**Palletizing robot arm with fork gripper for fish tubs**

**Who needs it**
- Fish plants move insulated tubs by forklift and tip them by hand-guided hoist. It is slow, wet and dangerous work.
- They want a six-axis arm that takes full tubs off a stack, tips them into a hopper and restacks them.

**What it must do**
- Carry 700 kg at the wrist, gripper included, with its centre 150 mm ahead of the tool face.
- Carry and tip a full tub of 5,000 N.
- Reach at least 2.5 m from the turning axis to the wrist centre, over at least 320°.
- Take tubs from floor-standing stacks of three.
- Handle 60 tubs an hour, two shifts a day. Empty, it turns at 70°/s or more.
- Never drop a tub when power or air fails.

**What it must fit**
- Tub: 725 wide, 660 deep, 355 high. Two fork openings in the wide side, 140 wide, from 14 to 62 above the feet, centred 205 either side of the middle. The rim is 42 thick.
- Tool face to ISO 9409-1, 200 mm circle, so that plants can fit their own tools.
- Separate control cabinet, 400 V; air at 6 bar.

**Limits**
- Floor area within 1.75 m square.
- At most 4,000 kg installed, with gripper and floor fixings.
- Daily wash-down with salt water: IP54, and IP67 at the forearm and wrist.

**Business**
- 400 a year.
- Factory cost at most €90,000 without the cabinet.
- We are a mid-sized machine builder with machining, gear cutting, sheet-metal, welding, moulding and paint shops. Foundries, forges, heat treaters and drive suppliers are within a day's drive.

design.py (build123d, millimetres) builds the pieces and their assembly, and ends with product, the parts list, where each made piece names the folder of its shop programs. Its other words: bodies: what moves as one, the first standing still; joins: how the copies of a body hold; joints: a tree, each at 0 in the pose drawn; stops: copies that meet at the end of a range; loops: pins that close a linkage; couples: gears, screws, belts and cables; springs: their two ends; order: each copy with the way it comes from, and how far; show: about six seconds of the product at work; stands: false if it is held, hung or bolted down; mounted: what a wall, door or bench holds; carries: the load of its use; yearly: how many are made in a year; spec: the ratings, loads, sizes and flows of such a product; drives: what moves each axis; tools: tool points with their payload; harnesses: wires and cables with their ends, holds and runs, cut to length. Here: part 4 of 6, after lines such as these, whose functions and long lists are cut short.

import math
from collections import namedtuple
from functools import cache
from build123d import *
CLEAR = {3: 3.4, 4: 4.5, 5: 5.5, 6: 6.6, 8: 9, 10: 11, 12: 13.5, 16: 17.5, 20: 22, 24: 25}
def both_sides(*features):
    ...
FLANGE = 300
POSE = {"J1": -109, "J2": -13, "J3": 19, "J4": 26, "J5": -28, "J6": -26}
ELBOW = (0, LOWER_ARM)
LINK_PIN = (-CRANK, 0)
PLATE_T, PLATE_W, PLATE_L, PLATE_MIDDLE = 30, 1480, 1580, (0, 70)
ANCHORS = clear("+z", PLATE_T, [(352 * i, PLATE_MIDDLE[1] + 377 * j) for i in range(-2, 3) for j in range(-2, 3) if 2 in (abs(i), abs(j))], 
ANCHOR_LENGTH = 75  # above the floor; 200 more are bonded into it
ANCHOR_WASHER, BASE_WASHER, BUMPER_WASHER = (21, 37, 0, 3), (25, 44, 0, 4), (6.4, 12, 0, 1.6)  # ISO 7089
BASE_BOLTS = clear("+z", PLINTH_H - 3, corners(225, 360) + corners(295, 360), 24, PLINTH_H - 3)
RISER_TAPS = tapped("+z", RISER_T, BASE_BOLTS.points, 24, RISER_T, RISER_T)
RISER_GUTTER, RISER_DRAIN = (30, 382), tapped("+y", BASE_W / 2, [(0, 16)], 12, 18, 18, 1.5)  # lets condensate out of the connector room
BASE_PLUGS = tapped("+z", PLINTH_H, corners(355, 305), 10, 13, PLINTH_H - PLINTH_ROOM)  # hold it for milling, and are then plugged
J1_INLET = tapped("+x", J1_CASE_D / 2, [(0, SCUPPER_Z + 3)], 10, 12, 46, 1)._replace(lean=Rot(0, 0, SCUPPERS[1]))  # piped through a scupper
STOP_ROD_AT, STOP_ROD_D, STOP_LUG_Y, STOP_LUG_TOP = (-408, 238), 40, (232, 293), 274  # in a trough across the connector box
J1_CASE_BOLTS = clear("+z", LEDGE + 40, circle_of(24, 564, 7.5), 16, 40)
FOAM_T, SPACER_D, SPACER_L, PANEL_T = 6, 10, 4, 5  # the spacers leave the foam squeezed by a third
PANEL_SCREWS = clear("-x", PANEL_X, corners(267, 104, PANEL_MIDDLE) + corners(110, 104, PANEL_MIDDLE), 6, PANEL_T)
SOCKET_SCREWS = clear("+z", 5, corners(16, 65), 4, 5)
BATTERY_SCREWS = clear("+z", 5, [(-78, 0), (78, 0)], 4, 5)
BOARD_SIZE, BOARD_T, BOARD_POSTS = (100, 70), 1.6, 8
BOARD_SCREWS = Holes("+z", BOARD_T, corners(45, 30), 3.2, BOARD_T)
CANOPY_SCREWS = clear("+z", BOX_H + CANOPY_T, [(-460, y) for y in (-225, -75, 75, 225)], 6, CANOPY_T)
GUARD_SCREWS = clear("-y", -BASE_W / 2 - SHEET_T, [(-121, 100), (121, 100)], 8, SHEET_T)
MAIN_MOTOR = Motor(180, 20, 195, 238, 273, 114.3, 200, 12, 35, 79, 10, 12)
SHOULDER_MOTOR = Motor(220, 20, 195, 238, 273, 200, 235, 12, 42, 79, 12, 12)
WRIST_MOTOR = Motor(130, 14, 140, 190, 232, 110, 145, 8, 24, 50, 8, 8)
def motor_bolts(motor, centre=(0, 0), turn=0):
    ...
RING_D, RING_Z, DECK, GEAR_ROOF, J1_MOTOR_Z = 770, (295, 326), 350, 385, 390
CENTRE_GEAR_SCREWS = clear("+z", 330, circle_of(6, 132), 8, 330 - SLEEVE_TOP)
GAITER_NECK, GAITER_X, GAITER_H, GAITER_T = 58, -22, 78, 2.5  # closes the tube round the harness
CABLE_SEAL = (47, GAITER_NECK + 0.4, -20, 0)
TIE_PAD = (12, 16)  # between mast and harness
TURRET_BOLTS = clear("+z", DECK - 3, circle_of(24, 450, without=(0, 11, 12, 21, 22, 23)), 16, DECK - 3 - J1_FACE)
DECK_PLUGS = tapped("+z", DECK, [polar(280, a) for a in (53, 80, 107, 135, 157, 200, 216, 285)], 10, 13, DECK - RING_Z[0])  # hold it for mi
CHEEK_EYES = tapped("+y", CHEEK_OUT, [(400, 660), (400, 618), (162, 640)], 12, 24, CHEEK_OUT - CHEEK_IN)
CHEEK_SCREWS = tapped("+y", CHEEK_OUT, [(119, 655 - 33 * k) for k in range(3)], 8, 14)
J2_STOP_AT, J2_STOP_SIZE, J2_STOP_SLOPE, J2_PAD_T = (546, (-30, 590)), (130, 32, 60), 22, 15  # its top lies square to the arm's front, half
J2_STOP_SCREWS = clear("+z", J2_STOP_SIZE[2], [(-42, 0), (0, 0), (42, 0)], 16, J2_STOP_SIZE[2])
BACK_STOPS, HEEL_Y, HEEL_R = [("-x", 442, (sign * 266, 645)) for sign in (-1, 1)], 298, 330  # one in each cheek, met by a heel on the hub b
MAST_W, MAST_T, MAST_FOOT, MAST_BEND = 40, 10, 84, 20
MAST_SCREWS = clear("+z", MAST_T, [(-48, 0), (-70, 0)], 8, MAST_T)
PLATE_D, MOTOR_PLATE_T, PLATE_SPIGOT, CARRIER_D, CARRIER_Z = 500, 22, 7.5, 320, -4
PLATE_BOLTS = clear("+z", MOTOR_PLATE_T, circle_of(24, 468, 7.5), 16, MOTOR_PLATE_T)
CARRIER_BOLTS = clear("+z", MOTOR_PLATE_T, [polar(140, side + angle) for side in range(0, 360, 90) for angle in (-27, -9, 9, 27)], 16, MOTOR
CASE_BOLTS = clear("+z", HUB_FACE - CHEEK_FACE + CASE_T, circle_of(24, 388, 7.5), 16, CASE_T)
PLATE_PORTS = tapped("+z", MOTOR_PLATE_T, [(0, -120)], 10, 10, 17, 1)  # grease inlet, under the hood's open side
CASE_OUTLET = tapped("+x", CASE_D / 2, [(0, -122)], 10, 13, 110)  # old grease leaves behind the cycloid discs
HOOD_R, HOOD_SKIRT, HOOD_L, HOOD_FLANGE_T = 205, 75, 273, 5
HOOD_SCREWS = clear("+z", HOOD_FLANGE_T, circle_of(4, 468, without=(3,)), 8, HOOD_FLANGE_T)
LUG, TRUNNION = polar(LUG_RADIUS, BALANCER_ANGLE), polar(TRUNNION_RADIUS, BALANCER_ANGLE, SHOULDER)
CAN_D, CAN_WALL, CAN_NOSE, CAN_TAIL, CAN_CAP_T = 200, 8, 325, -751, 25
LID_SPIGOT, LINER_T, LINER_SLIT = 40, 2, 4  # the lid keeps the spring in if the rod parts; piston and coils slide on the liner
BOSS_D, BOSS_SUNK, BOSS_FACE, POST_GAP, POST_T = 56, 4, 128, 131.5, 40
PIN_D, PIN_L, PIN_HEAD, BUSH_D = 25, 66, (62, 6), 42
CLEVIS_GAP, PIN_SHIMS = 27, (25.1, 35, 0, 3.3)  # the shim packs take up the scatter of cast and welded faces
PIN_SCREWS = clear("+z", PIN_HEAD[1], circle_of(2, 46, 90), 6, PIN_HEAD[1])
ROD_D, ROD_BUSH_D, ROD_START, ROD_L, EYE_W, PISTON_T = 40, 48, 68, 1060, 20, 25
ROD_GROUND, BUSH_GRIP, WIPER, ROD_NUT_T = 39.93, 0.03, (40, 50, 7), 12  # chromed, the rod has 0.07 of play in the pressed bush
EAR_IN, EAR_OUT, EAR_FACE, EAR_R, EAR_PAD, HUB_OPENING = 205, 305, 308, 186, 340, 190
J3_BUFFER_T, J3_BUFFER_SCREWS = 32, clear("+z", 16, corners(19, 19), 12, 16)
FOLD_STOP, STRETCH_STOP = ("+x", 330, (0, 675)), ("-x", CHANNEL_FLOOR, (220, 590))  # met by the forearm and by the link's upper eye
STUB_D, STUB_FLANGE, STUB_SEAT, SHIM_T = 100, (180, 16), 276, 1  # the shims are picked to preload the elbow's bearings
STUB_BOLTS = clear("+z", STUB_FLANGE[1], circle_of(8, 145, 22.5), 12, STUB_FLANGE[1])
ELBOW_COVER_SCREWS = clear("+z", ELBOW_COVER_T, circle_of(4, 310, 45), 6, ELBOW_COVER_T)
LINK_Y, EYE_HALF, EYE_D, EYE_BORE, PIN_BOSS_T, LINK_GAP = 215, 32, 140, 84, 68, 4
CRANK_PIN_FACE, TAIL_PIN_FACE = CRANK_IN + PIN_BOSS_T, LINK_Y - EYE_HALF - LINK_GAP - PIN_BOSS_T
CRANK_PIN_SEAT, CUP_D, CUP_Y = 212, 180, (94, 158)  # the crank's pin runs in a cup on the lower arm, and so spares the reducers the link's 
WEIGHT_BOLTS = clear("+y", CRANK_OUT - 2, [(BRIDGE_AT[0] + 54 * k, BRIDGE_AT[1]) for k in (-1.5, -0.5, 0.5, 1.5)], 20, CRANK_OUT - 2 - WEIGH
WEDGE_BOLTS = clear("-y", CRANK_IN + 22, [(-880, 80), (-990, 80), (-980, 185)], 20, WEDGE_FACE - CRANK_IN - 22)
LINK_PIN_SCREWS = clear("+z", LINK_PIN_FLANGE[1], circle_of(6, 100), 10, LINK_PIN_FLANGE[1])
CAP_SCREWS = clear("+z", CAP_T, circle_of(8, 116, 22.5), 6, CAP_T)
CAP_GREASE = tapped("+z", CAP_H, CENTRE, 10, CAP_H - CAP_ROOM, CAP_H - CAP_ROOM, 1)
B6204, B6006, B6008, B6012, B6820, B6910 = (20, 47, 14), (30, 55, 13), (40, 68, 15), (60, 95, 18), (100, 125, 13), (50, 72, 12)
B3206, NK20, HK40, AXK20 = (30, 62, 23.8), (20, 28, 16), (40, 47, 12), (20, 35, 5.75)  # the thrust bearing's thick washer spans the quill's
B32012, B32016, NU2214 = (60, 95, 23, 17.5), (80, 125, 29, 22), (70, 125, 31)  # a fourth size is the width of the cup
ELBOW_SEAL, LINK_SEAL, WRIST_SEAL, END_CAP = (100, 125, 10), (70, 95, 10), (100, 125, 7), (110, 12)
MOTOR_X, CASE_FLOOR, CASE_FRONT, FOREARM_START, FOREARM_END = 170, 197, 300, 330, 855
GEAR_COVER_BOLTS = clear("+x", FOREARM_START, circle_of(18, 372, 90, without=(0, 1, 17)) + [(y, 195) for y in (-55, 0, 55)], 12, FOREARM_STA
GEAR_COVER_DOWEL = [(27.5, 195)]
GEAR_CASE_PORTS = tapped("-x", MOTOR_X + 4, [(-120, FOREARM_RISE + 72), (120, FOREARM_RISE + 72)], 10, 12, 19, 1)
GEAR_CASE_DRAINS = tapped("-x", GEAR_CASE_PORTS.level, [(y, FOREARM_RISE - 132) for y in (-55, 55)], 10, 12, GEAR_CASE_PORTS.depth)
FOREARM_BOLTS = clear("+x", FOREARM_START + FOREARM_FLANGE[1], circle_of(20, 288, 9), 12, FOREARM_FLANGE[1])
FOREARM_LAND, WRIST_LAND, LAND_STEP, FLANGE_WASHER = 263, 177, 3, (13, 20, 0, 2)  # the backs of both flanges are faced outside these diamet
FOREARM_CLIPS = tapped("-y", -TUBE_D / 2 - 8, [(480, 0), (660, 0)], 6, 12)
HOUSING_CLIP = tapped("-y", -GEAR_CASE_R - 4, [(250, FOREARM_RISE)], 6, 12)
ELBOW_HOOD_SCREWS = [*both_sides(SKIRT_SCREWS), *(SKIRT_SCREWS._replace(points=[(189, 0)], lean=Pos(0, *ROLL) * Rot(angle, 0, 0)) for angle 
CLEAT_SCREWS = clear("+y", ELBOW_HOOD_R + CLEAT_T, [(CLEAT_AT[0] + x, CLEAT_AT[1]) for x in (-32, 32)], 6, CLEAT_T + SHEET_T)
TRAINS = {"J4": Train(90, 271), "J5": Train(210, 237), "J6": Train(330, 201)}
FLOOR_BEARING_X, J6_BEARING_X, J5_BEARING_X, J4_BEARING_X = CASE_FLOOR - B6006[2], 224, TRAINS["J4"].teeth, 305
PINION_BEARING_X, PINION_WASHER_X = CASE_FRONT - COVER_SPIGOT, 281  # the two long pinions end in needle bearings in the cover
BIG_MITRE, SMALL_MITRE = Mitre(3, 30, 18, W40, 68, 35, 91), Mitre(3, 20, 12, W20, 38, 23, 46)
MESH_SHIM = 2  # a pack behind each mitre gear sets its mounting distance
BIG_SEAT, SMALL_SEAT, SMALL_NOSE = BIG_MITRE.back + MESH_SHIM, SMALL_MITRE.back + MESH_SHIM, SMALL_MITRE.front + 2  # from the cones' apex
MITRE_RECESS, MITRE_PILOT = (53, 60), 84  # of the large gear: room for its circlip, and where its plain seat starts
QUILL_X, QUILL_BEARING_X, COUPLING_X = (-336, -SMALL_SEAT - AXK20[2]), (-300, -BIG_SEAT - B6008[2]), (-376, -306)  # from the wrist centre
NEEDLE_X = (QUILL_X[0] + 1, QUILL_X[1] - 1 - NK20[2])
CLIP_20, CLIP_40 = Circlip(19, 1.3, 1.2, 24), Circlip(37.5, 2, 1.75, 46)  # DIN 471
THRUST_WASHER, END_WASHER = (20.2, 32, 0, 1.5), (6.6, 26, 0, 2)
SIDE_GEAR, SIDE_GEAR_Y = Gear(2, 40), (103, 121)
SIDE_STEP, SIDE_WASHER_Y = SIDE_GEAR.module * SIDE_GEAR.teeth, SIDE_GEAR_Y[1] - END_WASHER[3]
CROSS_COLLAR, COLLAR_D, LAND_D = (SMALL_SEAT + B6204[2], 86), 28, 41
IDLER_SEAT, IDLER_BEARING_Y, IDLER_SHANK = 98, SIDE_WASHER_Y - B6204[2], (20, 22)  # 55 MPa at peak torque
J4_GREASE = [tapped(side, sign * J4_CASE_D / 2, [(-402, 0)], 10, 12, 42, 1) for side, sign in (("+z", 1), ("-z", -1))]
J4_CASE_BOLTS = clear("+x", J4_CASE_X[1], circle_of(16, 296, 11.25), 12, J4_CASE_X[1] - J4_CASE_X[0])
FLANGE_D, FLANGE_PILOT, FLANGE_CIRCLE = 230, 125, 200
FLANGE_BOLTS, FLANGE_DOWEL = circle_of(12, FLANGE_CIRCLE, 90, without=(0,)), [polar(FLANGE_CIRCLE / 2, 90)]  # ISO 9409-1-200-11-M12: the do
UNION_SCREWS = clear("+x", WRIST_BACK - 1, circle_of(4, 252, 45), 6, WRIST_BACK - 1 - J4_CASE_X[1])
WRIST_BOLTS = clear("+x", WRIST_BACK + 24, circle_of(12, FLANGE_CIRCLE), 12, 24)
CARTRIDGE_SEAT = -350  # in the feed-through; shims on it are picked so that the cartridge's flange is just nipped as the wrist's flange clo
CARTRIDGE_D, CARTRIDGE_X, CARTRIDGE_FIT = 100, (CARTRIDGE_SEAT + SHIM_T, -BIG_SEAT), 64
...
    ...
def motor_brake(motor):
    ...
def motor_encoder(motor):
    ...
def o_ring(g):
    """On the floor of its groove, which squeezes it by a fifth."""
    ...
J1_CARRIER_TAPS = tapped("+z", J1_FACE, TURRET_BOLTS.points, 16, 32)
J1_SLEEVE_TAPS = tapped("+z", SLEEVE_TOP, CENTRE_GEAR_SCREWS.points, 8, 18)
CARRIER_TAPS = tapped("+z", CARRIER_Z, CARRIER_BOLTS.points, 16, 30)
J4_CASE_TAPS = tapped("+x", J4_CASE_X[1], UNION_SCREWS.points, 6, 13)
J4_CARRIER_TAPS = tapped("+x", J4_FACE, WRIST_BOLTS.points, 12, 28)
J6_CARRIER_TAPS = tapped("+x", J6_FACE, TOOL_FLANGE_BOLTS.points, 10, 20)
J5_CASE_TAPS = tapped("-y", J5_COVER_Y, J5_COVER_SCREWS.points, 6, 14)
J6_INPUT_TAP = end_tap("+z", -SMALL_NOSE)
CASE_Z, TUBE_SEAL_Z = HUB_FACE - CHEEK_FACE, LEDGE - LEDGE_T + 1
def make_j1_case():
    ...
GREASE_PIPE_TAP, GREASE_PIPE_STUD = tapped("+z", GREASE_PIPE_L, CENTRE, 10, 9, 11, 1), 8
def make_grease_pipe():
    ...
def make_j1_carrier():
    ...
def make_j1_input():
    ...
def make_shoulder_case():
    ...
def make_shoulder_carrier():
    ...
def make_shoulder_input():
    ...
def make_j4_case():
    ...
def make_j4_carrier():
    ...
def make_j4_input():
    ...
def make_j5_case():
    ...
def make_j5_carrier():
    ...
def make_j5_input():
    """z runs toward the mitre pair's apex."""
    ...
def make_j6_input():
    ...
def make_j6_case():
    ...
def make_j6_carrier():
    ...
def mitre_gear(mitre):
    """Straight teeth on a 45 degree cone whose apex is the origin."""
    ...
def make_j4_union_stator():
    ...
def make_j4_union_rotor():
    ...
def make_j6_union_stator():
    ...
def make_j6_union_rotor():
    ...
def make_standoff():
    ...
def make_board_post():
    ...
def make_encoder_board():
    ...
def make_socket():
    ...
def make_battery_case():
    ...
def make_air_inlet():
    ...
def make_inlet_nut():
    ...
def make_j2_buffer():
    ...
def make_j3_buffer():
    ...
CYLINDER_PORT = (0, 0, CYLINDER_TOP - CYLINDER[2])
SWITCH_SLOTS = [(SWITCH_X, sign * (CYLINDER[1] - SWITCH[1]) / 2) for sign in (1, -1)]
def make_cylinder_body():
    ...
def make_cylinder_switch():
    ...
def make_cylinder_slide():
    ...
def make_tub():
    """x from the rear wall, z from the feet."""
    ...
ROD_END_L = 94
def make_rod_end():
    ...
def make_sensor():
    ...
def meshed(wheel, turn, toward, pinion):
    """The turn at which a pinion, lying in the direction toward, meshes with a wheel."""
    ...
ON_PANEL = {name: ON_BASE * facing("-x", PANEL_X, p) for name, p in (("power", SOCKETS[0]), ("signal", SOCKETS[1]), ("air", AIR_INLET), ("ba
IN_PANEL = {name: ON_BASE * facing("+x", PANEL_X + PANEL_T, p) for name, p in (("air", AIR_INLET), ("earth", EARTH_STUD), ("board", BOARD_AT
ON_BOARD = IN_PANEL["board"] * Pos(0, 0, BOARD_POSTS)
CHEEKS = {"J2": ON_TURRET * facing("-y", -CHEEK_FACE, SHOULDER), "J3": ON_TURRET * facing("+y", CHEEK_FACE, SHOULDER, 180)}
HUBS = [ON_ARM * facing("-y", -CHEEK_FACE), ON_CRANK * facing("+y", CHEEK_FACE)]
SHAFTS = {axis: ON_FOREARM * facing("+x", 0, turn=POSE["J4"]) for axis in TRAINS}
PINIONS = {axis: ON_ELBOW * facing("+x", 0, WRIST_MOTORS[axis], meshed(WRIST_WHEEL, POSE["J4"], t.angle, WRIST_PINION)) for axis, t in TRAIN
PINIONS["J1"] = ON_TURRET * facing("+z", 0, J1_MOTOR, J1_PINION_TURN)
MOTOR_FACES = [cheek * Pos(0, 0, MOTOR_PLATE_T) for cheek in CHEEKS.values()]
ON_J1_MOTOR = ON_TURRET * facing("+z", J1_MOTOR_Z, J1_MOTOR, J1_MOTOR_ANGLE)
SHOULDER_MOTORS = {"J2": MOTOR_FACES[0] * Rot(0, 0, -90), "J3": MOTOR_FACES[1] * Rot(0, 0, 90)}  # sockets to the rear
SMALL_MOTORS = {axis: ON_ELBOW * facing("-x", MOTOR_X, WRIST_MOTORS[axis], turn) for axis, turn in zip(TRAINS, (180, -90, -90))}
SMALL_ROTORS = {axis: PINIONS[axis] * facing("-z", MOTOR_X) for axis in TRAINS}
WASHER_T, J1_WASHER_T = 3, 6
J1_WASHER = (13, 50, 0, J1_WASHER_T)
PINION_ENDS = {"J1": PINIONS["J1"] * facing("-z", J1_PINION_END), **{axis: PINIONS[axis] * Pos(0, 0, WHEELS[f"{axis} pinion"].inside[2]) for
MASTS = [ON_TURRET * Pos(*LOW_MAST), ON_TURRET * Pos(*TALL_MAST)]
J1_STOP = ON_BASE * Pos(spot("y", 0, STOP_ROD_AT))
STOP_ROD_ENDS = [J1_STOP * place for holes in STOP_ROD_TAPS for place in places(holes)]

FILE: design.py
J1_BUFFERS = [J1_STOP * facing("-y", STOP_LUG_Y[0]), J1_STOP * facing("+y", -STOP_LUG_Y[0])]
J2_STOP, BACK_BUFFERS, J3_BUFFERS = ON_TURRET * facing("+x", *J2_STOP_AT), [ON_TURRET * facing(*stop) for stop in BACK_STOPS], [ON_ARM * facing(*stop) for stop in (FOLD_STOP, STRETCH_STOP)]
J2_BUFFER = J2_STOP * Pos(0, J2_STOP_TOP, J2_STOP_SIZE[2] / 2) * Rot(J2_STOP_SLOPE - 90, 0, 0)
ON_CAP, ON_LID, ON_TUBE = ON_CAN * Pos(0, 0, CAN_NOSE), ON_CAN * Pos(0, 0, CAN_TAIL), ON_TURRET * Pos(0, 0, GEAR_ROOF)
ON_NECK = ON_TUBE * Pos(GAITER_X, 0, GAITER_H)
BALANCER_PINS = [*(ON_TURRET * facing(*face, TRUNNION) for face in POST_FACES), ON_ARM * facing("+y", LUG_FACE, LUG)]
BOSSES = [ON_CAN * facing(side, 0) for side in ("+x", "-x")]
STUBS = [ON_ARM * facing("-y", STUB_SEAT, ELBOW), ON_ARM * facing("+y", -STUB_SEAT, ELBOW)]
CRANK_STUB = ON_CRANK * facing("-y", CRANK_PIN_SEAT)
END_CAPS = [ON_ELBOW * facing(seat.side, seat.level) * Pos(0, 0, -seat.depth) for seat in END_CAP_SEATS]
SHIM_PACKS = [*(boss * Pos(0, 0, BOSS_FACE) for boss in BOSSES), ON_ROD * facing("+x", EYE_W / 2), ON_ROD * facing("-x", -EYE_W / 2)]
EARS = [ON_ARM * facing("+y", EAR_FACE, ELBOW), ON_ARM * facing("-y", -EAR_FACE, ELBOW)]
LINK_PINS = [ON_CRANK * facing("-y", CRANK_PIN_FACE, LINK_PIN), ON_ELBOW * facing("+y", TAIL_PIN_FACE, LINK_PIN)]
LINK_BEARINGS = [pin * back for pin in LINK_PINS for back in (facing("+z", PIN_SHOULDER), facing("-z", NUT_Z))]
LINK_CAPS = [ON_LINK * facing(cap, way(cap).Y * EYE_HALF, eye) for eye, _, cap in LINK_ENDS]
CROSS_TURN = -180 / SMALL_MITRE.teeth - POSE["J5"]
IDLER_TURN = meshed(SIDE_GEAR, CROSS_TURN, 0, SIDE_GEAR)
LAST_TURN = meshed(SIDE_GEAR, IDLER_TURN, 0, SIDE_GEAR)
CROSS_SHAFTS = [ON_TILT * facing("+y", 0, turn=CROSS_TURN), ON_TILT * facing("+y", 0, LAST_GEAR, LAST_TURN)]
ON_IDLER = ON_TILT * facing("+y", 0, IDLER, IDLER_TURN)
J5_INPUT = ON_WRIST * facing("+y", 0, turn=180 / BIG_MITRE.teeth)
J6_INPUT = ON_TILT * facing("-x", LAST_GEAR[0], turn=LAST_TURN + 180 / SMALL_MITRE.teeth)
ON_QUILL = ON_WRIST * facing("+x", 0)
BIG_MITRES, SMALL_MITRES = [ON_QUILL, J5_INPUT], [ON_QUILL, *(shaft * facing("-z", 0) for shaft in CROSS_SHAFTS), J6_INPUT]
SMALL_BEARINGS = [*(shaft * Pos(0, 0, y) for shaft in CROSS_SHAFTS for y in (SMALL_SEAT, CROSS_COLLAR[1])), ON_IDLER * Pos(0, 0, IDLER_BEARING_Y)]
QUILL_BEARINGS = [ON_QUILL * Pos(0, 0, x) for x in QUILL_BEARING_X]
SMALL_SHIMS = [mitre * Pos(0, 0, -SMALL_SEAT) for mitre in SMALL_MITRES[1:]] + [ON_QUILL * Pos(0, 0, J6_CLIP_X)]

THRUST_SHIM = ON_QUILL * Pos(0, 0, -SMALL_SEAT)  # as wide as the washer that it backs
BIG_CLIPS = [*(mitre * Pos(0, 0, -MITRE_RECESS[1]) for mitre in BIG_MITRES), ON_QUILL * facing("-z", QUILL_BEARING_X[0])]
CLAMPS = [ON_TOOL * Pos(FRAME_X - CYLINDER[0] / 2, y, CLAMP_Z) for y in (CLAMP_Y, -CLAMP_Y)]
SWITCHES = [clamp * Pos(*slot, CYLINDER_PORT[2]) for clamp, slot in zip(CLAMPS, SWITCH_SLOTS)]
BUMPERS = [ON_TOOL * facing("+x", FRAME_X + FRAME_T, p) for p in BUMPER_AT]
MOTOR_BUNDLE, TOOL_BUNDLE = 21, 10


def at(frames, *patterns):
    return [frame * place for frame in ([frames] if isinstance(frames, Location) else frames) for holes in patterns for place in places(holes)]


MOTOR_CLIPS = [place * Rot(0, 0, 180) for place in at(ON_TURRET, CHEEK_CLIPS)]
HOSE_CLIPS = [place * Rot(0, 0, 90) for place in at(ON_FOREARM, FOREARM_CLIPS) + at(ON_WRIST, WRIST_POST._replace(level=POST_Y)) + at(ON_TILT, TILT_POST._replace(level=POST_Y)) + at(ON_ELBOW, HOUSING_CLIP)]
GREASE_PIPE = at(ON_BASE, J1_INLET)[0]
NIPPLES = (at(ON_TURRET, J1_GREASE) + at(GREASE_PIPE, GREASE_PIPE_TAP) + at(CHEEKS.values(), PLATE_PORTS) + at(ON_TILT, *SIDE_GREASE)
           + at(ON_ELBOW, GEAR_CASE_PORTS) + at(ON_TILT, *TILT_GREASE) + at(ON_WRIST, *WRIST_GREASE) + at(AT_WRIST, *J4_GREASE)  # each room has a port at either end: one is opened as its outlet
           + at(STUBS, ELBOW_GREASE[0]) + at(ON_ARM, CUP_GREASE) + at(LINK_CAPS, CAP_GREASE))
VENTS = at(Pos(0, 0, PLATE_T), RISER_DRAIN) + at(ON_LID, LID_JACKS)
SHAFT_ENDS = at(SHAFTS["J6"], *DRIVE_SHAFTS["J6 shaft"].holes) + at(CROSS_SHAFTS, *DRIVE_SHAFTS["Cross shaft"].holes) + at(J6_INPUT, J6_INPUT_TAP)
END_WASHERS = [*(end * Pos(0, 0, 1) for end in SHAFT_ENDS), ON_IDLER * Pos(0, 0, SIDE_WASHER_Y)]  # each gear stands 1 proud of its shaft, and is clamped
CLIP_POSTS = at(ON_WRIST, WRIST_POST) + at(ON_TILT, TILT_POST)

# Screws: standard, thread, length, places, and the body or, in equal shares, the bodies that carry them.
# Socket screws of the links and reducers are class 12.9, on degreased faces; every screw goes in with thread locker.
Screws = namedtuple("Screws", "standard m length places bodies")
CAP, HEX, BUTTON, GRUB = "ISO4762", "ISO4017", "ISO7380", "ISO4026"
SCREWS = {name: Screws(*row[:4], row[4:]) for name, row in {
    "Base bolt": (HEX, 24, 160, [ON_BASE * place for place in places(BASE_BOLTS, BASE_WASHER[3])], "base"),
    "Base plug": (GRUB, 10, 10, at(ON_BASE, BASE_PLUGS), "base"),
    "Panel screw": (CAP, 6, 20, at(ON_BASE, PANEL_SCREWS), "base"),
    "Socket screw": (CAP, 4, 10, at([ON_PANEL["power"], ON_PANEL["signal"]], SOCKET_SCREWS) + at(ON_PANEL["battery"], BATTERY_SCREWS), "base"),
    "Board screw": (CAP, 3, 6, at(ON_BOARD, BOARD_SCREWS), "base"),
    "Earth screw": (CAP, 5, 6, [IN_PANEL["earth"] * Pos(0, 0, 1)], "base"),
    "Canopy screw": (BUTTON, 6, 12, at(ON_BASE, CANOPY_SCREWS), "base"),
    "Guard screw": (BUTTON, 8, 16, at(ON_BASE, GUARD_SCREWS), "base"),
    "Stop rod screw": (CAP, 12, 25, [end * Pos(0, 0, J1_WASHER_T) for end in STOP_ROD_ENDS], "base"),
    "J1 case screw": (CAP, 16, 70, at(ON_BASE, J1_CASE_BOLTS), "base"),
    "Centre gear screw": (CAP, 8, 40, at(ON_TURRET, CENTRE_GEAR_SCREWS), "J1 input"),
    "Turret screw": (CAP, 16, 70, at(ON_TURRET, TURRET_BOLTS), "turret"),
    "J1 pinion screw": (CAP, 12, 30, [PINION_ENDS["J1"] * Pos(0, 0, J1_WASHER_T)], "J1 rotor"),
    "Main motor screw": (CAP, 12, 35, at(ON_J1_MOTOR, motor_bolts(MAIN_MOTOR)), "turret"),
    "Shoulder motor screw": (CAP, 12, 35, at(SHOULDER_MOTORS.values(), motor_bolts(SHOULDER_MOTOR)), "turret"),
    "Mast screw": (CAP, 8, 25, at(MASTS, MAST_SCREWS), "turret"),
    "Cheek plug": (HEX, 12, 20, at(ON_TURRET, *both_sides(CHEEK_EYES)), "turret"),
    "Cheek screw": (HEX, 8, 12, at(ON_TURRET, CHEEK_SCREWS), "turret"),
    "Deck plug": (GRUB, 10, 10, at(ON_TURRET, DECK_PLUGS), "turret"),
    "J2 stop screw": (CAP, 16, 90, at(J2_STOP, J2_STOP_SCREWS), "turret"),
    "Back buffer screw": (CAP, 12, 35, at(BACK_BUFFERS, J3_BUFFER_SCREWS), "turret"),
    "Shoulder case screw": (CAP, 16, 90, at(HUBS, CASE_BOLTS), "lower arm", "crank"),
    "Outlet plug": (GRUB, 10, 10, at(HUBS, CASE_OUTLET), "lower arm", "crank"),
    "Carrier screw": (CAP, 16, 50, at(CHEEKS.values(), CARRIER_BOLTS), "turret"),
    "Motor plate screw": (CAP, 16, 50, at(CHEEKS.values(), PLATE_BOLTS), "turret"),
    "Hood screw": (CAP, 8, 16, at(MOTOR_FACES, HOOD_SCREWS), "turret"),
    "Pin screw": (CAP, 6, 16, at(BALANCER_PINS, PIN_SCREWS), "turret", "turret", "lower arm"),
    "Piston screw": (CAP, 20, 60, [ON_ROD * facing("-z", PISTON_Z - PISTON_T)], "balancer rod"),
    "Lid screw": (CAP, 16, 30, at(ON_CAN, *LID_SCREWS), "balancer can"),
    "J3 buffer screw": (CAP, 12, 35, at(J3_BUFFERS, J3_BUFFER_SCREWS), "lower arm"),
    "Crank pin screw": (CAP, 12, 40, at(CRANK_STUB * facing("-z", 0), STUB_BOLTS), "crank"),
    "Elbow pin screw": (CAP, 12, 40, at([stub * facing("-z", 0) for stub in STUBS], STUB_BOLTS), "lower arm"),
    "Elbow cover screw": (BUTTON, 6, 12, at(EARS, ELBOW_COVER_SCREWS), "lower arm"),
    "Link pin screw": (CAP, 10, 30, at([pin * facing("-z", 0) for pin in LINK_PINS], LINK_PIN_SCREWS), "crank", "forearm"),
    "Link cap screw": (CAP, 6, 20, at(LINK_CAPS, CAP_SCREWS), "link"),
    "Weight screw": (CAP, 20, 90, at(ON_CRANK, WEIGHT_BOLTS), "crank"),
    "Wedge screw": (CAP, 20, 60, at(ON_CRANK, WEDGE_BOLTS), "crank"),
    "Wrist motor screw": (CAP, 8, 25, at(SMALL_MOTORS.values(), motor_bolts(WRIST_MOTOR)), "forearm"),
    "Long pinion screw": (CAP, 8, 80, [PINION_ENDS[axis] * Pos(0, 0, WASHER_T) for axis in ("J4", "J5")], "J4 rotor", "J5 rotor"),
    "J6 pinion screw": (CAP, 8, 25, [PINION_ENDS["J6"] * Pos(0, 0, WASHER_T)], "J6 rotor"),
    "End screw": (BUTTON, 6, 12, [end * Pos(0, 0, END_WASHER[3]) for end in END_WASHERS], "J6 shaft", "cross shaft", "cross shaft", "last shaft", "last shaft", "J6 input", "tilt"),
    "Gear cover screw": (CAP, 12, 55, at(ON_FOREARM, GEAR_COVER_BOLTS), "forearm"),
    "Drain plug": (GRUB, 10, 10, at(ON_ELBOW, GEAR_CASE_DRAINS), "forearm"),
    "Cover plug": (GRUB, 10, 10, at(ON_FOREARM, GEAR_COVER_PLUGS), "forearm"),
    "Lug screw": (CAP, 12, 20, at(ON_ELBOW, LUG_TAPS), "forearm"),
    "Elbow hood screw": (BUTTON, 6, 12, at(ON_ELBOW, *ELBOW_HOOD_SCREWS), "forearm"),
    "Cleat screw": (HEX, 6, 12, at(ON_ELBOW, CLEAT_SCREWS), "forearm"),
    "Forearm screw": (CAP, 12, 50, [ON_FOREARM * place for place in places(FOREARM_BOLTS, FLANGE_WASHER[3])], "forearm"),
    "J4 case screw": (CAP, 12, 75, at(AT_WRIST, J4_CASE_BOLTS), "forearm"),
    "Union screw": (CAP, 6, 40, at(AT_WRIST, UNION_SCREWS), "forearm"),
    "Wrist screw": (CAP, 12, 80, [ON_WRIST * place for place in places(WRIST_BOLTS, FLANGE_WASHER[3])], "wrist"),
    "J5 carrier screw": (CAP, 12, 110, at(ON_WRIST, J5_CARRIER_BOLTS), "wrist"),
    "Spigot screw": (CAP, 6, 30, at(ON_WRIST, SPIGOT_SCREWS), "wrist"),
    "J5 case screw": (CAP, 10, 60, at(ON_TILT, J5_CASE_BOLTS), "tilt"),
    "J5 cover screw": (CAP, 6, 20, at(ON_TILT, J5_COVER_SCREWS), "tilt"),
    "Holder screw": (CAP, 5, 16, at(ON_TILT * Pos(spot("y", 0, LAST_GEAR)), HOLDER_SCREWS), "tilt"),
    "Side cover screw": (CAP, 6, 16, at(ON_TILT, SIDE_SCREWS), "tilt"),
    "J6 case screw": (CAP, 8, 40, at(ON_TILT, J6_CASE_BOLTS), "tilt"),
    "Post stud": (GRUB, 10, STUD_L, [post * Pos(0, 0, STUD_L / 2) for post in CLIP_POSTS], "wrist", "tilt"),
    "Stay screw": (CAP, 6, 25, at(ON_TILT, STAYS), "tilt"),
    "Flange screw": (CAP, 10, 25, at(ON_TOOL, TOOL_FLANGE_BOLTS), "tool"),
    "Gripper screw": (CAP, 12, 90, at(ON_TOOL, GRIPPER_BOLTS), "tool"),
    "Cylinder screw": (CAP, 8, 70, at(CLAMPS, CYLINDER_SCREWS), "tool"),
    "Bumper screw": (CAP, 6, 16, [place * Pos(0, 0, BUMPER_WASHER[3]) for place in at(BUMPERS, BUMPER_SCREWS)], "tool"),
    "Jaw screw": (CAP, 8, 25, at(CLAMPS, CLAMP_SCREWS), "left clamp", "right clamp"),
    "Pad screw": (CAP, 6, 25, at(CLAMPS, PAD_SCREWS), "left clamp", "right clamp"),
    "Clip screw": (CAP, 6, 12, [clip * Pos(0, 0, CLIP_TAB) for clip in MOTOR_CLIPS + HOSE_CLIPS], "turret", "turret", "forearm", "forearm", "wrist", "tilt", "forearm"),
}.items()}


def screws(name):
    return [place * make_screw(*SCREWS[name][:3]) for place in SCREWS[name].places]


def each(frames, piece, z=0):
    return [frame * Pos(0, 0, z) * piece for frame in frames]


if __name__ == "__main__":
    assembly = Compound(children=[
        ON_FLOOR * make_floor_plate(),  # Floor plate-1
        *each(places(ANCHORS), make_screw("ROD", 20, ANCHOR_LENGTH), ANCHOR_LENGTH - PLATE_T),  # Anchor stud
        *each(places(ANCHORS), ring(*ANCHOR_WASHER)),  # Anchor washer
        *each(places(ANCHORS), make_nut(20, 30, 18), ANCHOR_WASHER[3]),  # Anchor nut
        Pos(0, 0, PLATE_T) * make_riser(),  # Riser-1
        ON_BASE * make_base(),  # Base-1
        *each(at(ON_BASE, BASE_BOLTS), ring(*BASE_WASHER)),  # Base washer
        ON_BASE * make_guard(),  # Guard-1
        *each(VENTS, make_vent_plug()),  # Vent plug
        J1_STOP * make_stop_rod(),  # Stop rod-1
        J1_STOP * make_j1_stop_block(),  # J1 stop block-1
        *each(J1_BUFFERS, make_j1_buffer()),  # J1 buffer
        *each(STOP_ROD_ENDS, ring(*J1_WASHER)),  # Stop rod washer
        ON_BASE * make_canopy(),  # Canopy-1
        ON_BASE * make_panel_gasket(),  # Panel gasket-1
        *each(at(ON_BASE, PANEL_SCREWS), ring(CLEAR[6], SPACER_D, -SPACER_L, 0), -PANEL_T),  # Panel spacer
        ON_BASE * make_connector_panel(),  # Connector panel-1
        ON_PANEL["power"] * make_socket(),  # Power socket-1
        ON_PANEL["signal"] * make_socket(),  # Signal socket-1
        ON_PANEL["battery"] * make_battery_case(),  # Battery case-1
        ON_PANEL["air"] * make_air_inlet(),  # Air inlet-1
        IN_PANEL["air"] * make_inlet_nut(),  # Inlet nut-1
        *each(at(ON_BOARD, BOARD_SCREWS), make_board_post(), -BOARD_T - BOARD_POSTS),  # Board post
        ON_BOARD * make_encoder_board(),  # Encoder board-1
        ON_BASE * make_j1_case(),  # J1 reducer case-1
        GREASE_PIPE * make_grease_pipe(),  # Grease pipe-1
        ON_TURRET * make_j1_carrier(),  # J1 reducer carrier-1
        ON_TURRET * make_j1_input(),  # J1 reducer input-1
        ON_TURRET * o_ring(J1_GROOVE),  # J1 O ring-1
        ON_BASE * o_ring(J1_CASE_GROOVE),  # J1 case O ring-1
        ON_TURRET * Pos(0, 0, TUBE_SEAL_Z) * lip_seal(ELBOW_SEAL),  # Tube seal-1
        ON_TURRET * make_centre_gear(),  # Centre gear-1
        ON_TURRET * make_turret(),  # Turret-1
        ON_TUBE * make_cable_tube(),  # Cable tube-1
        ON_TUBE * make_cable_gaiter(),  # Cable gaiter-1
        ON_TUBE * Pos(0, 0, 5) * worm_clip(GAITER_CUFF),  # Gaiter clip-1
        ON_NECK * ring(*CABLE_SEAL),  # Cable seal-1
        ON_NECK * Pos(0, 0, -14) * worm_clip(GAITER_NECK + 2 * GAITER_T),  # Neck clip-1
        MASTS[0] * make_tie_pad(),  # Tie pad-1
        MASTS[0] * make_low_mast(),  # Low mast-1
        MASTS[1] * make_tall_mast(),  # Tall mast-1
        J2_STOP * make_j2_stop_block(),  # J2 stop block-1
        J2_BUFFER * make_j2_buffer(),  # J2 buffer-1
        *each(BACK_BUFFERS, make_j3_buffer()),  # Back buffer
        PINIONS["J1"] * make_j1_pinion(),  # J1 pinion-1
        PINION_ENDS["J1"] * ring(*J1_WASHER),  # J1 pinion washer-1
        ON_J1_MOTOR * motor_stator(MAIN_MOTOR),  # Main motor stator-1
        PINIONS["J1"] * Pos(0, 0, J1_MOTOR_Z) * motor_rotor(MAIN_MOTOR),  # Main motor rotor-1
        ON_J1_MOTOR * motor_brake(MAIN_MOTOR),  # Main motor brake-1
        ON_J1_MOTOR * motor_encoder(MAIN_MOTOR),  # Main motor encoder-1
        ON_J1_MOTOR * o_ring(MOTOR_GROOVES[MAIN_MOTOR]),  # Main motor O ring-1
        *each(SHOULDER_MOTORS.values(), motor_stator(SHOULDER_MOTOR)),  # Shoulder motor stator
        *each(MOTOR_FACES, motor_rotor(SHOULDER_MOTOR)),  # Shoulder motor rotor
        *each(SHOULDER_MOTORS.values(), motor_brake(SHOULDER_MOTOR)),  # Shoulder motor brake
        *each(SHOULDER_MOTORS.values(), motor_encoder(SHOULDER_MOTOR)),  # Shoulder motor encoder
        *each(SHOULDER_MOTORS.values(), o_ring(MOTOR_GROOVES[SHOULDER_MOTOR])),  # Shoulder motor O ring
        *each(HUBS, make_shoulder_case()),  # Shoulder reducer case
        *each(CHEEKS.values(), make_shoulder_carrier()),  # Shoulder reducer carrier
        *each(CHEEKS.values(), make_shoulder_input()),  # Shoulder reducer input
        *each(CHEEKS.values(), o_ring(SHOULDER_GROOVE)),  # Shoulder O ring
        *each(CHEEKS.values(), make_motor_plate()),  # Motor plate
        *each(CHEEKS.values(), make_hood_flange(), MOTOR_PLATE_T),  # Hood flange
        *each(CHEEKS.values(), make_hood_shell(), MOTOR_PLATE_T + HOOD_FLANGE_T),  # Hood shell
        *each(CHEEKS.values(), make_hood_end(), MOTOR_PLATE_T + HOOD_FLANGE_T + HOOD_L),  # Hood end
        *each(MOTOR_CLIPS, p_clip(MOTOR_BUNDLE)),  # Cable clip
        ON_ARM * make_lower_arm(),  # Lower arm-1
        *each(J3_BUFFERS, make_j3_buffer()),  # J3 buffer
        ON_CAN * make_can(),  # Balancer can-1
        ON_CAP * make_can_cap(),  # Can cap-1
        ON_LID * make_can_lid(),  # Can lid-1
        ON_CAN * make_can_liner(),  # Can liner-1
        ON_LID * Pos(0, 0, LID_SPIGOT) * ring(*LINER_RING),  # Liner ring-1
        ON_CAP * ring(ROD_D + BUSH_GRIP, ROD_BUSH_D, *BUSH_Z),  # Rod bush-1
        ON_CAP * Pos(0, 0, BUSH_Z[1]) * lip_seal(WIPER),  # Rod wiper-1
        *each(BOSSES, make_trunnion_boss()),  # Trunnion boss
        *each(BOSSES, ring(PIN_D, BUSH_D, -EYE_W, 0), BOSS_FACE),  # Trunnion bush
        *each(SHIM_PACKS, ring(*PIN_SHIMS)),  # Shim pack
        ON_ROD * Pos(0, 0, -ROD_START) * make_balancer_rod(),  # Balancer rod-1
        ON_ROD * make_rod_end(),  # Rod end-1
        ON_ROD * Pos(0, 0, -ROD_START) * make_nut(24, 36, ROD_NUT_T),  # Rod nut-1
        ON_ROD * Pos(0, 0, PISTON_Z) * make_piston(),  # Piston-1
        ON_ROD * Pos(0, 0, PISTON_Z) * make_balancer_spring(),  # Balancer spring-1
        *each(BALANCER_PINS, make_balancer_pin()),  # Balancer pin
        ON_CRANK * make_crank(),  # Crank-1
        CRANK_STUB * make_crank_pin(),  # Crank pin-1
        CRANK_STUB * Pos(0, 0, CRANK_SHOULDER) * make_roller_inner(),  # Bearing 2214 inner-1
        CRANK_STUB * Pos(0, 0, CRANK_SHOULDER) * make_roller_outer(),  # Bearing 2214 outer-1
        ON_ARM * facing("+y", CUP_SEAT.level - 1 - ELBOW_SEAL[2]) * lip_seal(ELBOW_SEAL),  # Crank seal-1
        ON_CRANK * make_counterweight(),  # Counterweight-1
        ON_CRANK * make_wedge_weight(),  # Wedge weight-1
        ON_LINK * make_link(),  # Link-1
        *each(LINK_PINS, make_link_pin()),  # Link pin
        *each(LINK_BEARINGS, taper_rings(B32012)[0]),  # Link bearing cone
        *each(LINK_BEARINGS, taper_rings(B32012)[1]),  # Link bearing cup
        *each([pin * facing("-z", PIN_SHOULDER - 1) for pin in LINK_PINS], lip_seal(LINK_SEAL)),  # Link seal
        *each(LINK_PINS, make_locknut(), NUT_Z),  # Locknut

        *each(LINK_CAPS, make_link_cap()),  # Link cap
        *each(STUBS, make_elbow_pin()),  # Elbow pin
        *each(STUBS, make_elbow_shim()),  # Elbow shim
        *each(END_CAPS, make_end_cap()),  # End cap
        *each(STUBS, taper_rings(B32016)[0], STUB_SHOULDER),  # Elbow bearing cone
        *each(STUBS, taper_rings(B32016)[1], STUB_SHOULDER),  # Elbow bearing cup
        *each([stub * facing("-z", STUB_SHOULDER - 1) for stub in STUBS], lip_seal(ELBOW_SEAL)),  # Elbow seal
        *each(EARS, make_elbow_cover()),  # Elbow cover
        ON_ELBOW * make_elbow_housing(),  # Elbow housing-1
        ON_ELBOW * make_elbow_hood(),  # Elbow hood-1
        ON_ELBOW * make_hood_cleat(),  # Hood cleat-1
        *each(at(ON_ELBOW, CLEAT_SCREWS), make_nut(6, 10, 5.2), -CLEAT_SCREWS.depth - 5.2),  # Cleat nut
        *each(SMALL_MOTORS.values(), motor_stator(WRIST_MOTOR)),  # Wrist motor stator
        *each(SMALL_ROTORS.values(), motor_rotor(WRIST_MOTOR)),  # Wrist motor rotor
        *each(SMALL_MOTORS.values(), motor_brake(WRIST_MOTOR)),  # Wrist motor brake
        *each(SMALL_MOTORS.values(), motor_encoder(WRIST_MOTOR)),  # Wrist motor encoder
        *each(SMALL_MOTORS.values(), o_ring(MOTOR_GROOVES[WRIST_MOTOR])),  # Wrist motor O ring
        PINIONS["J4"] * make_j4_pinion(),  # J4 pinion-1
        PINIONS["J5"] * make_j5_pinion(),  # J5 pinion-1
        PINIONS["J6"] * make_j6_pinion(),  # J6 pinion-1
        *each([PINION_ENDS[axis] for axis in TRAINS], ring(8.4, 30, 0, WASHER_T)),  # Pinion washer
        SHAFTS["J4"] * make_j4_wheel(),  # J4 wheel-1
        SHAFTS["J5"] * make_j5_wheel(),  # J5 wheel-1
        SHAFTS["J6"] * make_j6_wheel(),  # J6 wheel-1
        SHAFTS["J4"] * make_j4_shaft(),  # J4 shaft-1
        SHAFTS["J5"] * make_j5_shaft(),  # J5 shaft-1
        SHAFTS["J6"] * make_j6_shaft(),  # J6 shaft-1
        ON_QUILL * make_j5_coupling(),  # J5 coupling-1
        ON_QUILL * make_j5_quill(),  # J5 quill-1
        *each([PINIONS["J4"], PINIONS["J5"]], ring(*HK40[:2], 0, HK40[2]), PINION_BEARING_X),  # Pinion bearing
        SHAFTS["J6"] * Pos(0, 0, FLOOR_BEARING_X) * inner_ring(B6006),  # Bearing 6006 inner-1
        SHAFTS["J6"] * Pos(0, 0, FLOOR_BEARING_X) * outer_ring(B6006),  # Bearing 6006 outer-1
        SHAFTS["J6"] * Pos(0, 0, J6_BEARING_X) * inner_ring(B3206),  # Bearing 3206 inner-1
        SHAFTS["J6"] * Pos(0, 0, J6_BEARING_X) * outer_ring(B3206),  # Bearing 3206 outer-1
        SHAFTS["J5"] * Pos(0, 0, J5_BEARING_X) * inner_ring(B6910),  # Bearing 6910 inner-1
        SHAFTS["J5"] * Pos(0, 0, J5_BEARING_X) * outer_ring(B6910),  # Bearing 6910 outer-1
        SHAFTS["J4"] * Pos(0, 0, J4_BEARING_X) * inner_ring(B6012),  # Bearing 6012 inner-1
        SHAFTS["J4"] * Pos(0, 0, J4_BEARING_X) * outer_ring(B6012),  # Bearing 6012 outer-1
        SHAFTS["J4"] * Pos(0, 0, J4_BEARING_X + B6012[2]) * ring(85, B6012[1] - 0.2, 0, SHIM_T),  # Wheel shim-1
        *each(QUILL_BEARINGS, inner_ring(B6008, 0.4)),  # Bearing 6008 inner
        *each(QUILL_BEARINGS, outer_ring(B6008, 0.4)),  # Bearing 6008 outer
        *each(SMALL_BEARINGS, inner_ring(B6204)),  # Bearing 6204 inner
        *each(SMALL_BEARINGS, outer_ring(B6204)),  # Bearing 6204 outer
        *each([ON_QUILL * Pos(0, 0, x) for x in NEEDLE_X], ring(*NK20[:2], 0, NK20[2])),  # Needle bearing
        ON_QUILL * Pos(0, 0, QUILL_X[1]) * ring(*AXK20[:2], 0, AXK20[2]),  # Thrust bearing-1
        ON_QUILL * facing("-z", QUILL_X[0]) * ring(*THRUST_WASHER),  # Thrust washer-1
        *each(BIG_MITRES, ring(40.1, 50, 0, MESH_SHIM), -BIG_SEAT),  # Large shim
        *each(SMALL_SHIMS, ring(20.1, 28, 0, MESH_SHIM)),  # Small shim
        THRUST_SHIM * ring(20.1, AXK20[1], 0, MESH_SHIM),  # Thrust shim-1
        *each(BIG_CLIPS, circlip(CLIP_40)),  # Large circlip
        ON_QUILL * facing("-z", J6_CLIP_X) * circlip(CLIP_20),  # Small circlip-1
        *each(END_WASHERS, ring(*END_WASHER)),  # End washer
        ON_FOREARM * make_gear_cover(),  # Gear cover-1
        ON_FOREARM * make_forearm(),  # Forearm-1
        *each(at(ON_FOREARM, FOREARM_BOLTS), ring(*FLANGE_WASHER)),  # Forearm washer
        ON_FOREARM * o_ring(GEAR_CASE_GROOVE),  # Gear case O ring-1
        ON_FOREARM * o_ring(FOREARM_GROOVE),  # Forearm O ring-1
        AT_WRIST * o_ring(J4_CASE_GROOVE),  # J4 O ring-1
        *[ON_WRIST * o_ring(g) for g in (J4_CARRIER_GROOVE, UNION_GROOVE)],  # Union O ring
        ON_WRIST * o_ring(J5_CARRIER_GROOVE),  # J5 O ring-1
        ON_WRIST * o_ring(SPIGOT_GROOVE),  # Spigot O ring-1
        ON_TILT * o_ring(J5_COVER_GROOVE),  # J5 cover O ring-1
        ON_TILT * o_ring(J6_GROOVE),  # J6 O ring-1
        AT_WRIST * make_j4_case(),  # J4 reducer case-1
        ON_WRIST * make_j4_carrier(),  # J4 reducer carrier-1
        SHAFTS["J4"] * make_j4_input(),  # J4 reducer input-1
        AT_WRIST * make_j4_union_stator(),  # J4 union stator-1
        ON_WRIST * make_j4_union_rotor(),  # J4 union rotor-1
        ON_WRIST * facing("+x", CARTRIDGE_SEAT) * ring(CARTRIDGE_D, FLANGE_PILOT - 0.2, 0, SHIM_T),  # Cartridge shim-1
        ON_WRIST * make_cartridge(),  # Bearing cartridge-1
        ON_WRIST * make_wrist_body(),  # Wrist body-1
        *each(at(ON_WRIST, WRIST_BOLTS), ring(*FLANGE_WASHER)),  # Wrist washer
        *each(BIG_MITRES, mitre_gear(BIG_MITRE)),  # Large mitre gear
        *each(SMALL_MITRES, mitre_gear(SMALL_MITRE)),  # Small mitre gear
        ON_TILT * make_tilt_housing(),  # Tilt housing-1
        ON_TILT * make_j5_case(),  # J5 reducer case-1
        ON_WRIST * make_j5_carrier(),  # J5 reducer carrier-1
        J5_INPUT * make_j5_input(),  # J5 reducer input-1
        ON_TILT * make_j5_cover(),  # J5 cover-1
        ON_WRIST * make_support_spigot(),  # Support spigot-1
        ON_WRIST * facing("+y", SUPPORT_Y) * inner_ring(B6820),  # Bearing 6820 inner-1
        ON_TILT * facing("+y", SUPPORT_Y) * outer_ring(B6820),  # Bearing 6820 outer-1
        ON_TILT * facing("+y", TILT_GAP[1] + 1) * lip_seal(WRIST_SEAL),  # Wrist seal-1
        *each(CROSS_SHAFTS, make_cross_shaft()),  # Cross shaft
        ON_TILT * Pos(spot("y", 0, LAST_GEAR)) * make_bearing_holder(),  # Bearing holder-1
        *each(CROSS_SHAFTS, make_side_gear()),  # Side gear
        ON_IDLER * make_idler_pin(),  # Idler pin-1
        ON_IDLER * make_idler_gear(),  # Idler gear-1
        ON_TILT * make_side_gasket(),  # Side gasket-1
        ON_TILT * make_side_cover(),  # Side cover-1
        ON_TILT * make_j6_case(),  # J6 reducer case-1
        ON_TOOL * make_j6_carrier(),  # J6 reducer carrier-1
        J6_INPUT * make_j6_input(),  # J6 reducer input-1
        ON_TOOL * make_tool_flange(),  # Tool flange-1
        *each(NIPPLES, make_grease_nipple()),  # Grease nipple
        *each(CLIP_POSTS, make_clip_post()),  # Clip post
        *each(at(ON_TILT, STAYS._replace(level=TILT_FRONT)), make_standoff()),  # Standoff
        *each(HOSE_CLIPS, p_clip(TOOL_BUNDLE)),  # Hose clip
        ON_TILT * make_j6_union_stator(),  # J6 union stator-1
        ON_TOOL * make_j6_union_rotor(),  # J6 union rotor-1
        *each([*(ON_TOOL * facing("+x", x, *FLANGE_DOWEL) for x in (FLANGE, FRAME_X)), ON_FOREARM * facing("+x", CASE_FRONT, *GEAR_COVER_DOWEL)], make_dowel(), -12),  # Dowel
        ON_TOOL * make_gripper_frame(),  # Gripper frame-1
        *each([ON_TOOL * Pos(FRAME_X + FRAME_T, y, FORK_TOP) for y in (FORK_Y, -FORK_Y)], make_fork()),  # Fork
        *each(BUMPERS, make_bumper()),  # Bumper
        *each(at(BUMPERS, BUMPER_SCREWS), ring(*BUMPER_WASHER)),  # Bumper washer
        *each(CLAMPS, make_cylinder_body()),  # Clamp cylinder
        *each(CLAMPS, make_cylinder_slide()),  # Clamp slide
        *each(SWITCHES, make_cylinder_switch()),  # Clamp switch
        *each(CLAMPS, make_clamp_jaw()),  # Clamp jaw
        *each(CLAMPS, make_clamp_hook()),  # Clamp hook
        *each(CLAMPS, make_clamp_pad()),  # Clamp pad
        *each(at(ON_TOOL, SENSOR), make_sensor()),  # Tub sensor
        ON_TOOL * Pos(TUB_X, 0, TUB_Z) * make_tub(),  # Tub-1
        *screws("Base bolt"),  # Base bolt
        *screws("Base plug"),  # Base plug
        *screws("Panel screw"),  # Panel screw
        *screws("Socket screw"),  # Socket screw
        *screws("Board screw"),  # Board screw
        *screws("Earth screw"),  # Earth screw
        *screws("Canopy screw"),  # Canopy screw
        *screws("Guard screw"),  # Guard screw
        *screws("Stop rod screw"),  # Stop rod screw
        *screws("J1 case screw"),  # J1 case screw
        *screws("Centre gear screw"),  # Centre gear screw
        *screws("Turret screw"),  # Turret screw
        *screws("J1 pinion screw"),  # J1 pinion screw
        *screws("Main motor screw"),  # Main motor screw
        *screws("Shoulder motor screw"),  # Shoulder motor screw
        *screws("Mast screw"),  # Mast screw
        *screws("Cheek plug"),  # Cheek plug
        *screws("Cheek screw"),  # Cheek screw
        *screws("Deck plug"),  # Deck plug
        *screws("J2 stop screw"),  # J2 stop screw
        *screws("Back buffer screw"),  # Back buffer screw
        *screws("Shoulder case screw"),  # Shoulder case screw
        *screws("Outlet plug"),  # Outlet plug
        *screws("Carrier screw"),  # Carrier screw
        *screws("Motor plate screw"),  # Motor plate screw
        *screws("Hood screw"),  # Hood screw
        *screws("Pin screw"),  # Pin screw
        *screws("Piston screw"),  # Piston screw
        *screws("Lid screw"),  # Lid screw
        *screws("J3 buffer screw"),  # J3 buffer screw
        *screws("Crank pin screw"),  # Crank pin screw
        *screws("Elbow pin screw"),  # Elbow pin screw
        *screws("Elbow cover screw"),  # Elbow cover screw
        *screws("Link pin screw"),  # Link pin screw
        *screws("Link cap screw"),  # Link cap screw
        *screws("Weight screw"),  # Weight screw
        *screws("Wedge screw"),  # Wedge screw
        *screws("Wrist motor screw"),  # Wrist motor screw
        *screws("Long pinion screw"),  # Long pinion screw
        *screws("J6 pinion screw"),  # J6 pinion screw
        *screws("End screw"),  # End screw
        *screws("Gear cover screw"),  # Gear cover screw
        *screws("Drain plug"),  # Drain plug
        *screws("Cover plug"),  # Cover plug
        *screws("Lug screw"),  # Lug screw
        *screws("Elbow hood screw"),  # Elbow hood screw
        *screws("Cleat screw"),  # Cleat screw
        *screws("Forearm screw"),  # Forearm screw
        *screws("J4 case screw"),  # J4 case screw
        *screws("Union screw"),  # Union screw
        *screws("Wrist screw"),  # Wrist screw
        *screws("J5 carrier screw"),  # J5 carrier screw
        *screws("Spigot screw"),  # Spigot screw
        *screws("J5 case screw"),  # J5 case screw
        *screws("J5 cover screw"),  # J5 cover screw
        *screws("Holder screw"),  # Holder screw
        *screws("Side cover screw"),  # Side cover screw
        *screws("J6 case screw"),  # J6 case screw
        *screws("Post stud"),  # Post stud
        *screws("Stay screw"),  # Stay screw
        *screws("Flange screw"),  # Flange screw
        *screws("Gripper screw"),  # Gripper screw
        *screws("Cylinder screw"),  # Cylinder screw
        *screws("Bumper screw"),  # Bumper screw
        *screws("Jaw screw"),  # Jaw screw
        *screws("Pad screw"),  # Pad screw
        *screws("Clip screw"),  # Clip screw
    ])


# ---- Parts list
YELLOW, GREY, SLATE, BLACK = "#f2c200 paint", "#2b2e2a paint", "#3d434b paint", "#17181b paint"
IRON, MILD, STRUCTURAL, ALLOY, STAINLESS, SHEET = "ductile iron", "mild steel S235", "structural steel S355", "alloy steel 42CrMo4", "stainless steel 304", "steel DC01"
MADE = {
    (MILD, BLACK): ["Floor plate", "Riser"],
    (MILD, "zinc steel"): ["J1 buffer"],
    (IRON, GREY): ["Base"],
    (IRON, YELLOW): ["Turret", "Lower arm", "Crank", "Link", "Elbow housing", "Forearm", "Wrist body", "Tilt housing"],
    ("cast steel", YELLOW): ["Counterweight", "Wedge weight"],  # too thick for the foundry's iron
    (STRUCTURAL, YELLOW): ["Motor plate", "Gear cover", "Balancer can", "Can cap", "Can lid", "Trunnion boss"],
    (STRUCTURAL, "steel"): ["Cable tube", "Piston", "Bearing cartridge", "Bearing holder"],
    (STRUCTURAL, "zinc steel"): ["J2 stop block"],
    (MILD, YELLOW): ["Hood flange"],
    (SHEET, YELLOW): ["Hood shell", "Hood end", "Elbow hood", "Hood cleat"],
    (SHEET, SLATE): ["Elbow cover"],
    (STRUCTURAL, BLACK): ["Low mast", "Tall mast", "J1 stop block"],
    (STAINLESS, "stainless steel"): ["Guard", "Canopy", "Connector panel", "Elbow shim", "Clip post", "Gripper frame", "Fork", "Clamp jaw", "Clamp hook"],
    ("case-hardening steel 16MnCr5", "steel"): list(WHEELS),
    (ALLOY, "steel"): [*DRIVE_SHAFTS, "J5 coupling", "Idler pin", "Support spigot"],
    (ALLOY, "blackened steel"): ["Elbow pin", "Crank pin", "Link pin", "Balancer pin"],
    (ALLOY, "zinc steel"): ["Stop rod"],
    ("steel C45", "chrome"): ["Balancer rod"],
    ("steel C45", "blackened steel"): ["Tool flange", "Link cap"],
    ("spring steel", BLACK): ["Balancer spring"],
    ("aluminium 6061-T6", YELLOW): ["Side cover", "J5 cover"],
    ("rubber NBR", "black rubber"): ["Side gasket"],
    ("foam", "black rubber"): ["Panel gasket"],  # closed-cell EPDM
    ("acetal (POM)", "white plastic"): ["Clamp pad", "Bumper", "Can liner"],
    ("FR4", "green plastic"): ["Encoder board"],
}
TAPPED = {"Riser": [RISER_TAPS, RISER_DRAIN], "Base": BASE_HOLES, "Connector panel": PANEL_TAPS, "Turret": TURRET_HOLES, "Motor plate": MOTOR_PLATE_HOLES, "Lower arm": ARM_HOLES, "Crank": CRANK_HOLES,
          "Counterweight": WEIGHT_HOLES, "Wedge weight": WEDGE_HOLES, "Link": LINK_HOLES, "Elbow housing": HOUSING_HOLES, "Gear cover": GEAR_COVER_HOLES, "Forearm": FOREARM_HOLES,
          "Wrist body": WRIST_HOLES, "Tilt housing": TILT_HOLES, "Tool flange": TOOL_FLANGE_HOLES, "Gripper frame": FRAME_HOLES, "Balancer rod": ROD_TAPS, "Can lid": [LID_JACKS, *LID_TAPS],
          "Elbow pin": STUB_HOLES + ELBOW_GREASE, "Crank pin": STUB_HOLES, "Link cap": [CAP_GREASE], "Clip post": CLIP_POST_TAPS, "Clamp pad": [PAD_TAPS], "Idler pin": [IDLER_TAP], "Stop rod": STOP_ROD_TAPS,
          **{name: shaft.holes for name, shaft in DRIVE_SHAFTS.items() if shaft.holes}}


def female(*patterns):
    return [{"male": False, "d": h.d, "pitch": h.pitch, "from": mouth.position, "to": point(mouth, 0, 0, -h.thread)} for h in patterns if h.thread for mouth in places(h)]


def male(d, pitch, start, end):
    return [{"male": True, "d": d, "pitch": pitch, "from": [0, 0, start], "to": [0, 0, end]}]


def bought(name, grams, finish="steel", threads=(), material="steel"):
    return {"bought": name, "grams": grams, "finish": finish, "material": material, **({"threads": threads} if threads else {})}


def motor_parts(prefix, name, motor, grams, cap):
    finishes, threads = (BLACK, "steel", BLACK, cap), ((), female(rotor_thread(motor)), (), ())
    return {f"{prefix} {part}": bought(name, *facts) for part, *facts in zip(("stator", "rotor", "brake", "encoder"), grams, finishes, threads)}


def reducer_parts(prefix, name, grams, taps, coat="blackened steel"):
    return {f"{prefix} reducer {part}": bought(name, g, finish, female(*holes)) for part, g, finish, holes in zip(("case", "carrier", "input"), grams, (coat, "steel", "steel"), taps)}


def bearing_parts(prefix, name, grams, parts=(("inner", 0.35), ("outer", 0.65))):
    return {f"{prefix} {part}": bought(name, round(grams * share)) for part, share in parts}


CLAMP_UNIT = "guided air cylinder, bore 40, stroke 50, spring closing, with two-wire reed sensor 24 V"
UNIONS = {"J4": ("", YELLOW), "J6": (", three sensor sockets, two of them in series", "aluminium")}
STAINLESS_SCREWS = ["Panel", "Socket", "Earth", "Canopy", "Guard", "Stay", "Cylinder", "Bumper", "Jaw", "Pad", "Clip", "Cleat", "End"]
PIECES = {
    **{name: {"folder": name.lower().replace(" ", "_"), "material": material, "finish": finish} for (material, finish), names in MADE.items() for name in names},
    **{name: {"bought": f"{s.standard} M{s.m}x{s.length}", "finish": "stainless steel" if name.removesuffix(" screw") in STAINLESS_SCREWS else "blackened steel"} for name, s in SCREWS.items()},
    **motor_parts("Main motor", "AC servo motor 400 V 7 kW, field-weakened to 4000 rpm, 55 Nm at 22 A, 150 Nm peak, with shaft seal, 24 V brake and absolute encoder", MAIN_MOTOR, (24000, 10000, 5500, 600), "black plastic"),
    **motor_parts("Shoulder motor", "AC servo motor 400 V 11 kW, field-weakened to 4000 rpm, 75 Nm at 30 A, 190 Nm peak, with shaft seal, 24 V brake and absolute encoder", SHOULDER_MOTOR, (35000, 15000, 8000, 900), "black plastic"),
    **motor_parts("Wrist motor", "AC servo motor 400 V 3.5 kW, field-weakened to 4000 rpm, 24 Nm at 11 A, 58 Nm peak, with shaft seal, 24 V brake and absolute encoder", WRIST_MOTOR, (9000, 3800, 3200, 400), "#c8201c plastic"),
    **reducer_parts("J1", "hollow cycloidal reducer 63:1, 8800 Nm, with main bearings and seals", (52000, 145000, 4000), ([J1_INLET], [J1_CARRIER_TAPS], [J1_SLEEVE_TAPS])),
    **reducer_parts("Shoulder", "cycloidal reducer 292:1, 13600 Nm without end at a mean 3.7 rpm (9000 Nm at 15 rpm), 22500 Nm peak, with main bearings and seals", (64000, 53500, 2300), ([CASE_OUTLET], [CARRIER_TAPS], [])),
    **reducer_parts("J4", "hollow cycloidal reducer 129:1, 4200 Nm, with main bearings and seals", (23000, 29000, 1600), ([J4_CASE_TAPS, *J4_GREASE], [J4_CARRIER_TAPS], [])),
    **reducer_parts("J5", "cycloidal reducer 129:1, 4200 Nm, with main bearings and seals", (18000, 26000, 1500), ([J5_CASE_TAPS], [], []), YELLOW),
    **reducer_parts("J6", "cycloidal reducer 81:1, 1750 Nm, with main bearings and seals", (6100, 12000, 400), ([], [J6_CARRIER_TAPS], [J6_INPUT_TAP])),
    **bearing_parts("Link bearing", "tapered roller bearing 32012 X, 60x95x23", 590, (("cone", 0.65), ("cup", 0.35))),
    **bearing_parts("Elbow bearing", "tapered roller bearing 32016 X, 80x125x29", 1280, (("cone", 0.65), ("cup", 0.35))),

    **bearing_parts("Bearing 2214", "cylindrical roller bearing NU 2214 C4, 70x125x31", 1550),
    **bearing_parts("Bearing 6008", "ball bearing 6008-2RS, 40x68x15", 190),
    **bearing_parts("Bearing 6012", "ball bearing 6012-2RS, 60x95x18", 420),
    **bearing_parts("Bearing 6820", "ball bearing 6820 C4, 100x125x13", 310),
    **bearing_parts("Bearing 6006", "ball bearing 6006, 30x55x13", 120),
    **bearing_parts("Bearing 3206", "double-row angular-contact ball bearing 3206, 30x62x23.8", 290),
    **bearing_parts("Bearing 6910", "ball bearing 6910-2RS, 50x72x12", 140),
    **bearing_parts("Bearing 6204", "ball bearing 6204 C3, 20x47x14", 110),
    "Rod bush": bought(f"self-lubricating bronze bush ISO 4379, {ROD_D}x{ROD_BUSH_D}x{CAN_CAP_T}", 120, "bronze", material="bronze"),
    "Rod wiper": bought("rod wiper NBR {}x{}x{}".format(*WIPER), 12, "black rubber", material="rubber NBR"),
    "Rod nut": {"bought": "ISO4035 M24x2", "finish": "zinc steel"},
    "Vent plug": bought("breather and drain plug M12x1.5, sintered filter, IP66", 14, "stainless steel", male(12, 1.5, 0, -10)),
    "Cable gaiter": bought(f"wrap-round cable gaiter, EPDM, {ELBOW_SEAL[0]} to {GAITER_NECK}", 65, "black rubber", material="rubber EPDM"),
    "Gaiter clip": bought("worm-drive hose clip DIN 3017, 90 to 110", 30, "stainless steel"),
    "Neck clip": bought("worm-drive hose clip DIN 3017, 50 to 70", 24, "stainless steel"),
    "Cable seal": bought(f"slit multi-cable sealing insert, EPDM, {GAITER_NECK} x 20, fourteen holes, IP65", 35, "black rubber", material="rubber EPDM"),
    "Tie pad": bought(f"rubber pad, EPDM, {MAST_W}x{TIE_PAD[1]}x{TIE_PAD[0]}", 9, "black rubber", material="rubber EPDM"),
    "Liner ring": bought("square ring, NBR, 180x184x4", 6, "black rubber", material="rubber NBR"),
    "Trunnion bush": bought(f"maintenance-free spherical plain bearing GE 25 UK-2RS, {PIN_D}x{BUSH_D}x{EYE_W}", 120),
    "Shim pack": bought("shim washers DIN 988, 25x35, stacked to suit", 12),
    "Panel spacer": bought(f"spacer sleeve 6.6x{SPACER_D}x{SPACER_L}", 1, "stainless steel"),
    "End cap": bought("sealing end cap {}x{}, steel coated with NBR".format(*END_CAP), 90, "black rubber", material="rubber NBR"),
    "Rod end": bought("maintenance-free rod end ISO 12240-4, bore 25, M24x2", 650, "zinc steel", male(24, 2, -41, -ROD_END_L)),
    "Needle bearing": bought("needle bearing NK 20/16, 20x28x16", 27),
    "Pinion bearing": bought("drawn-cup needle bearing HK 4012, 40x47x12", 30),
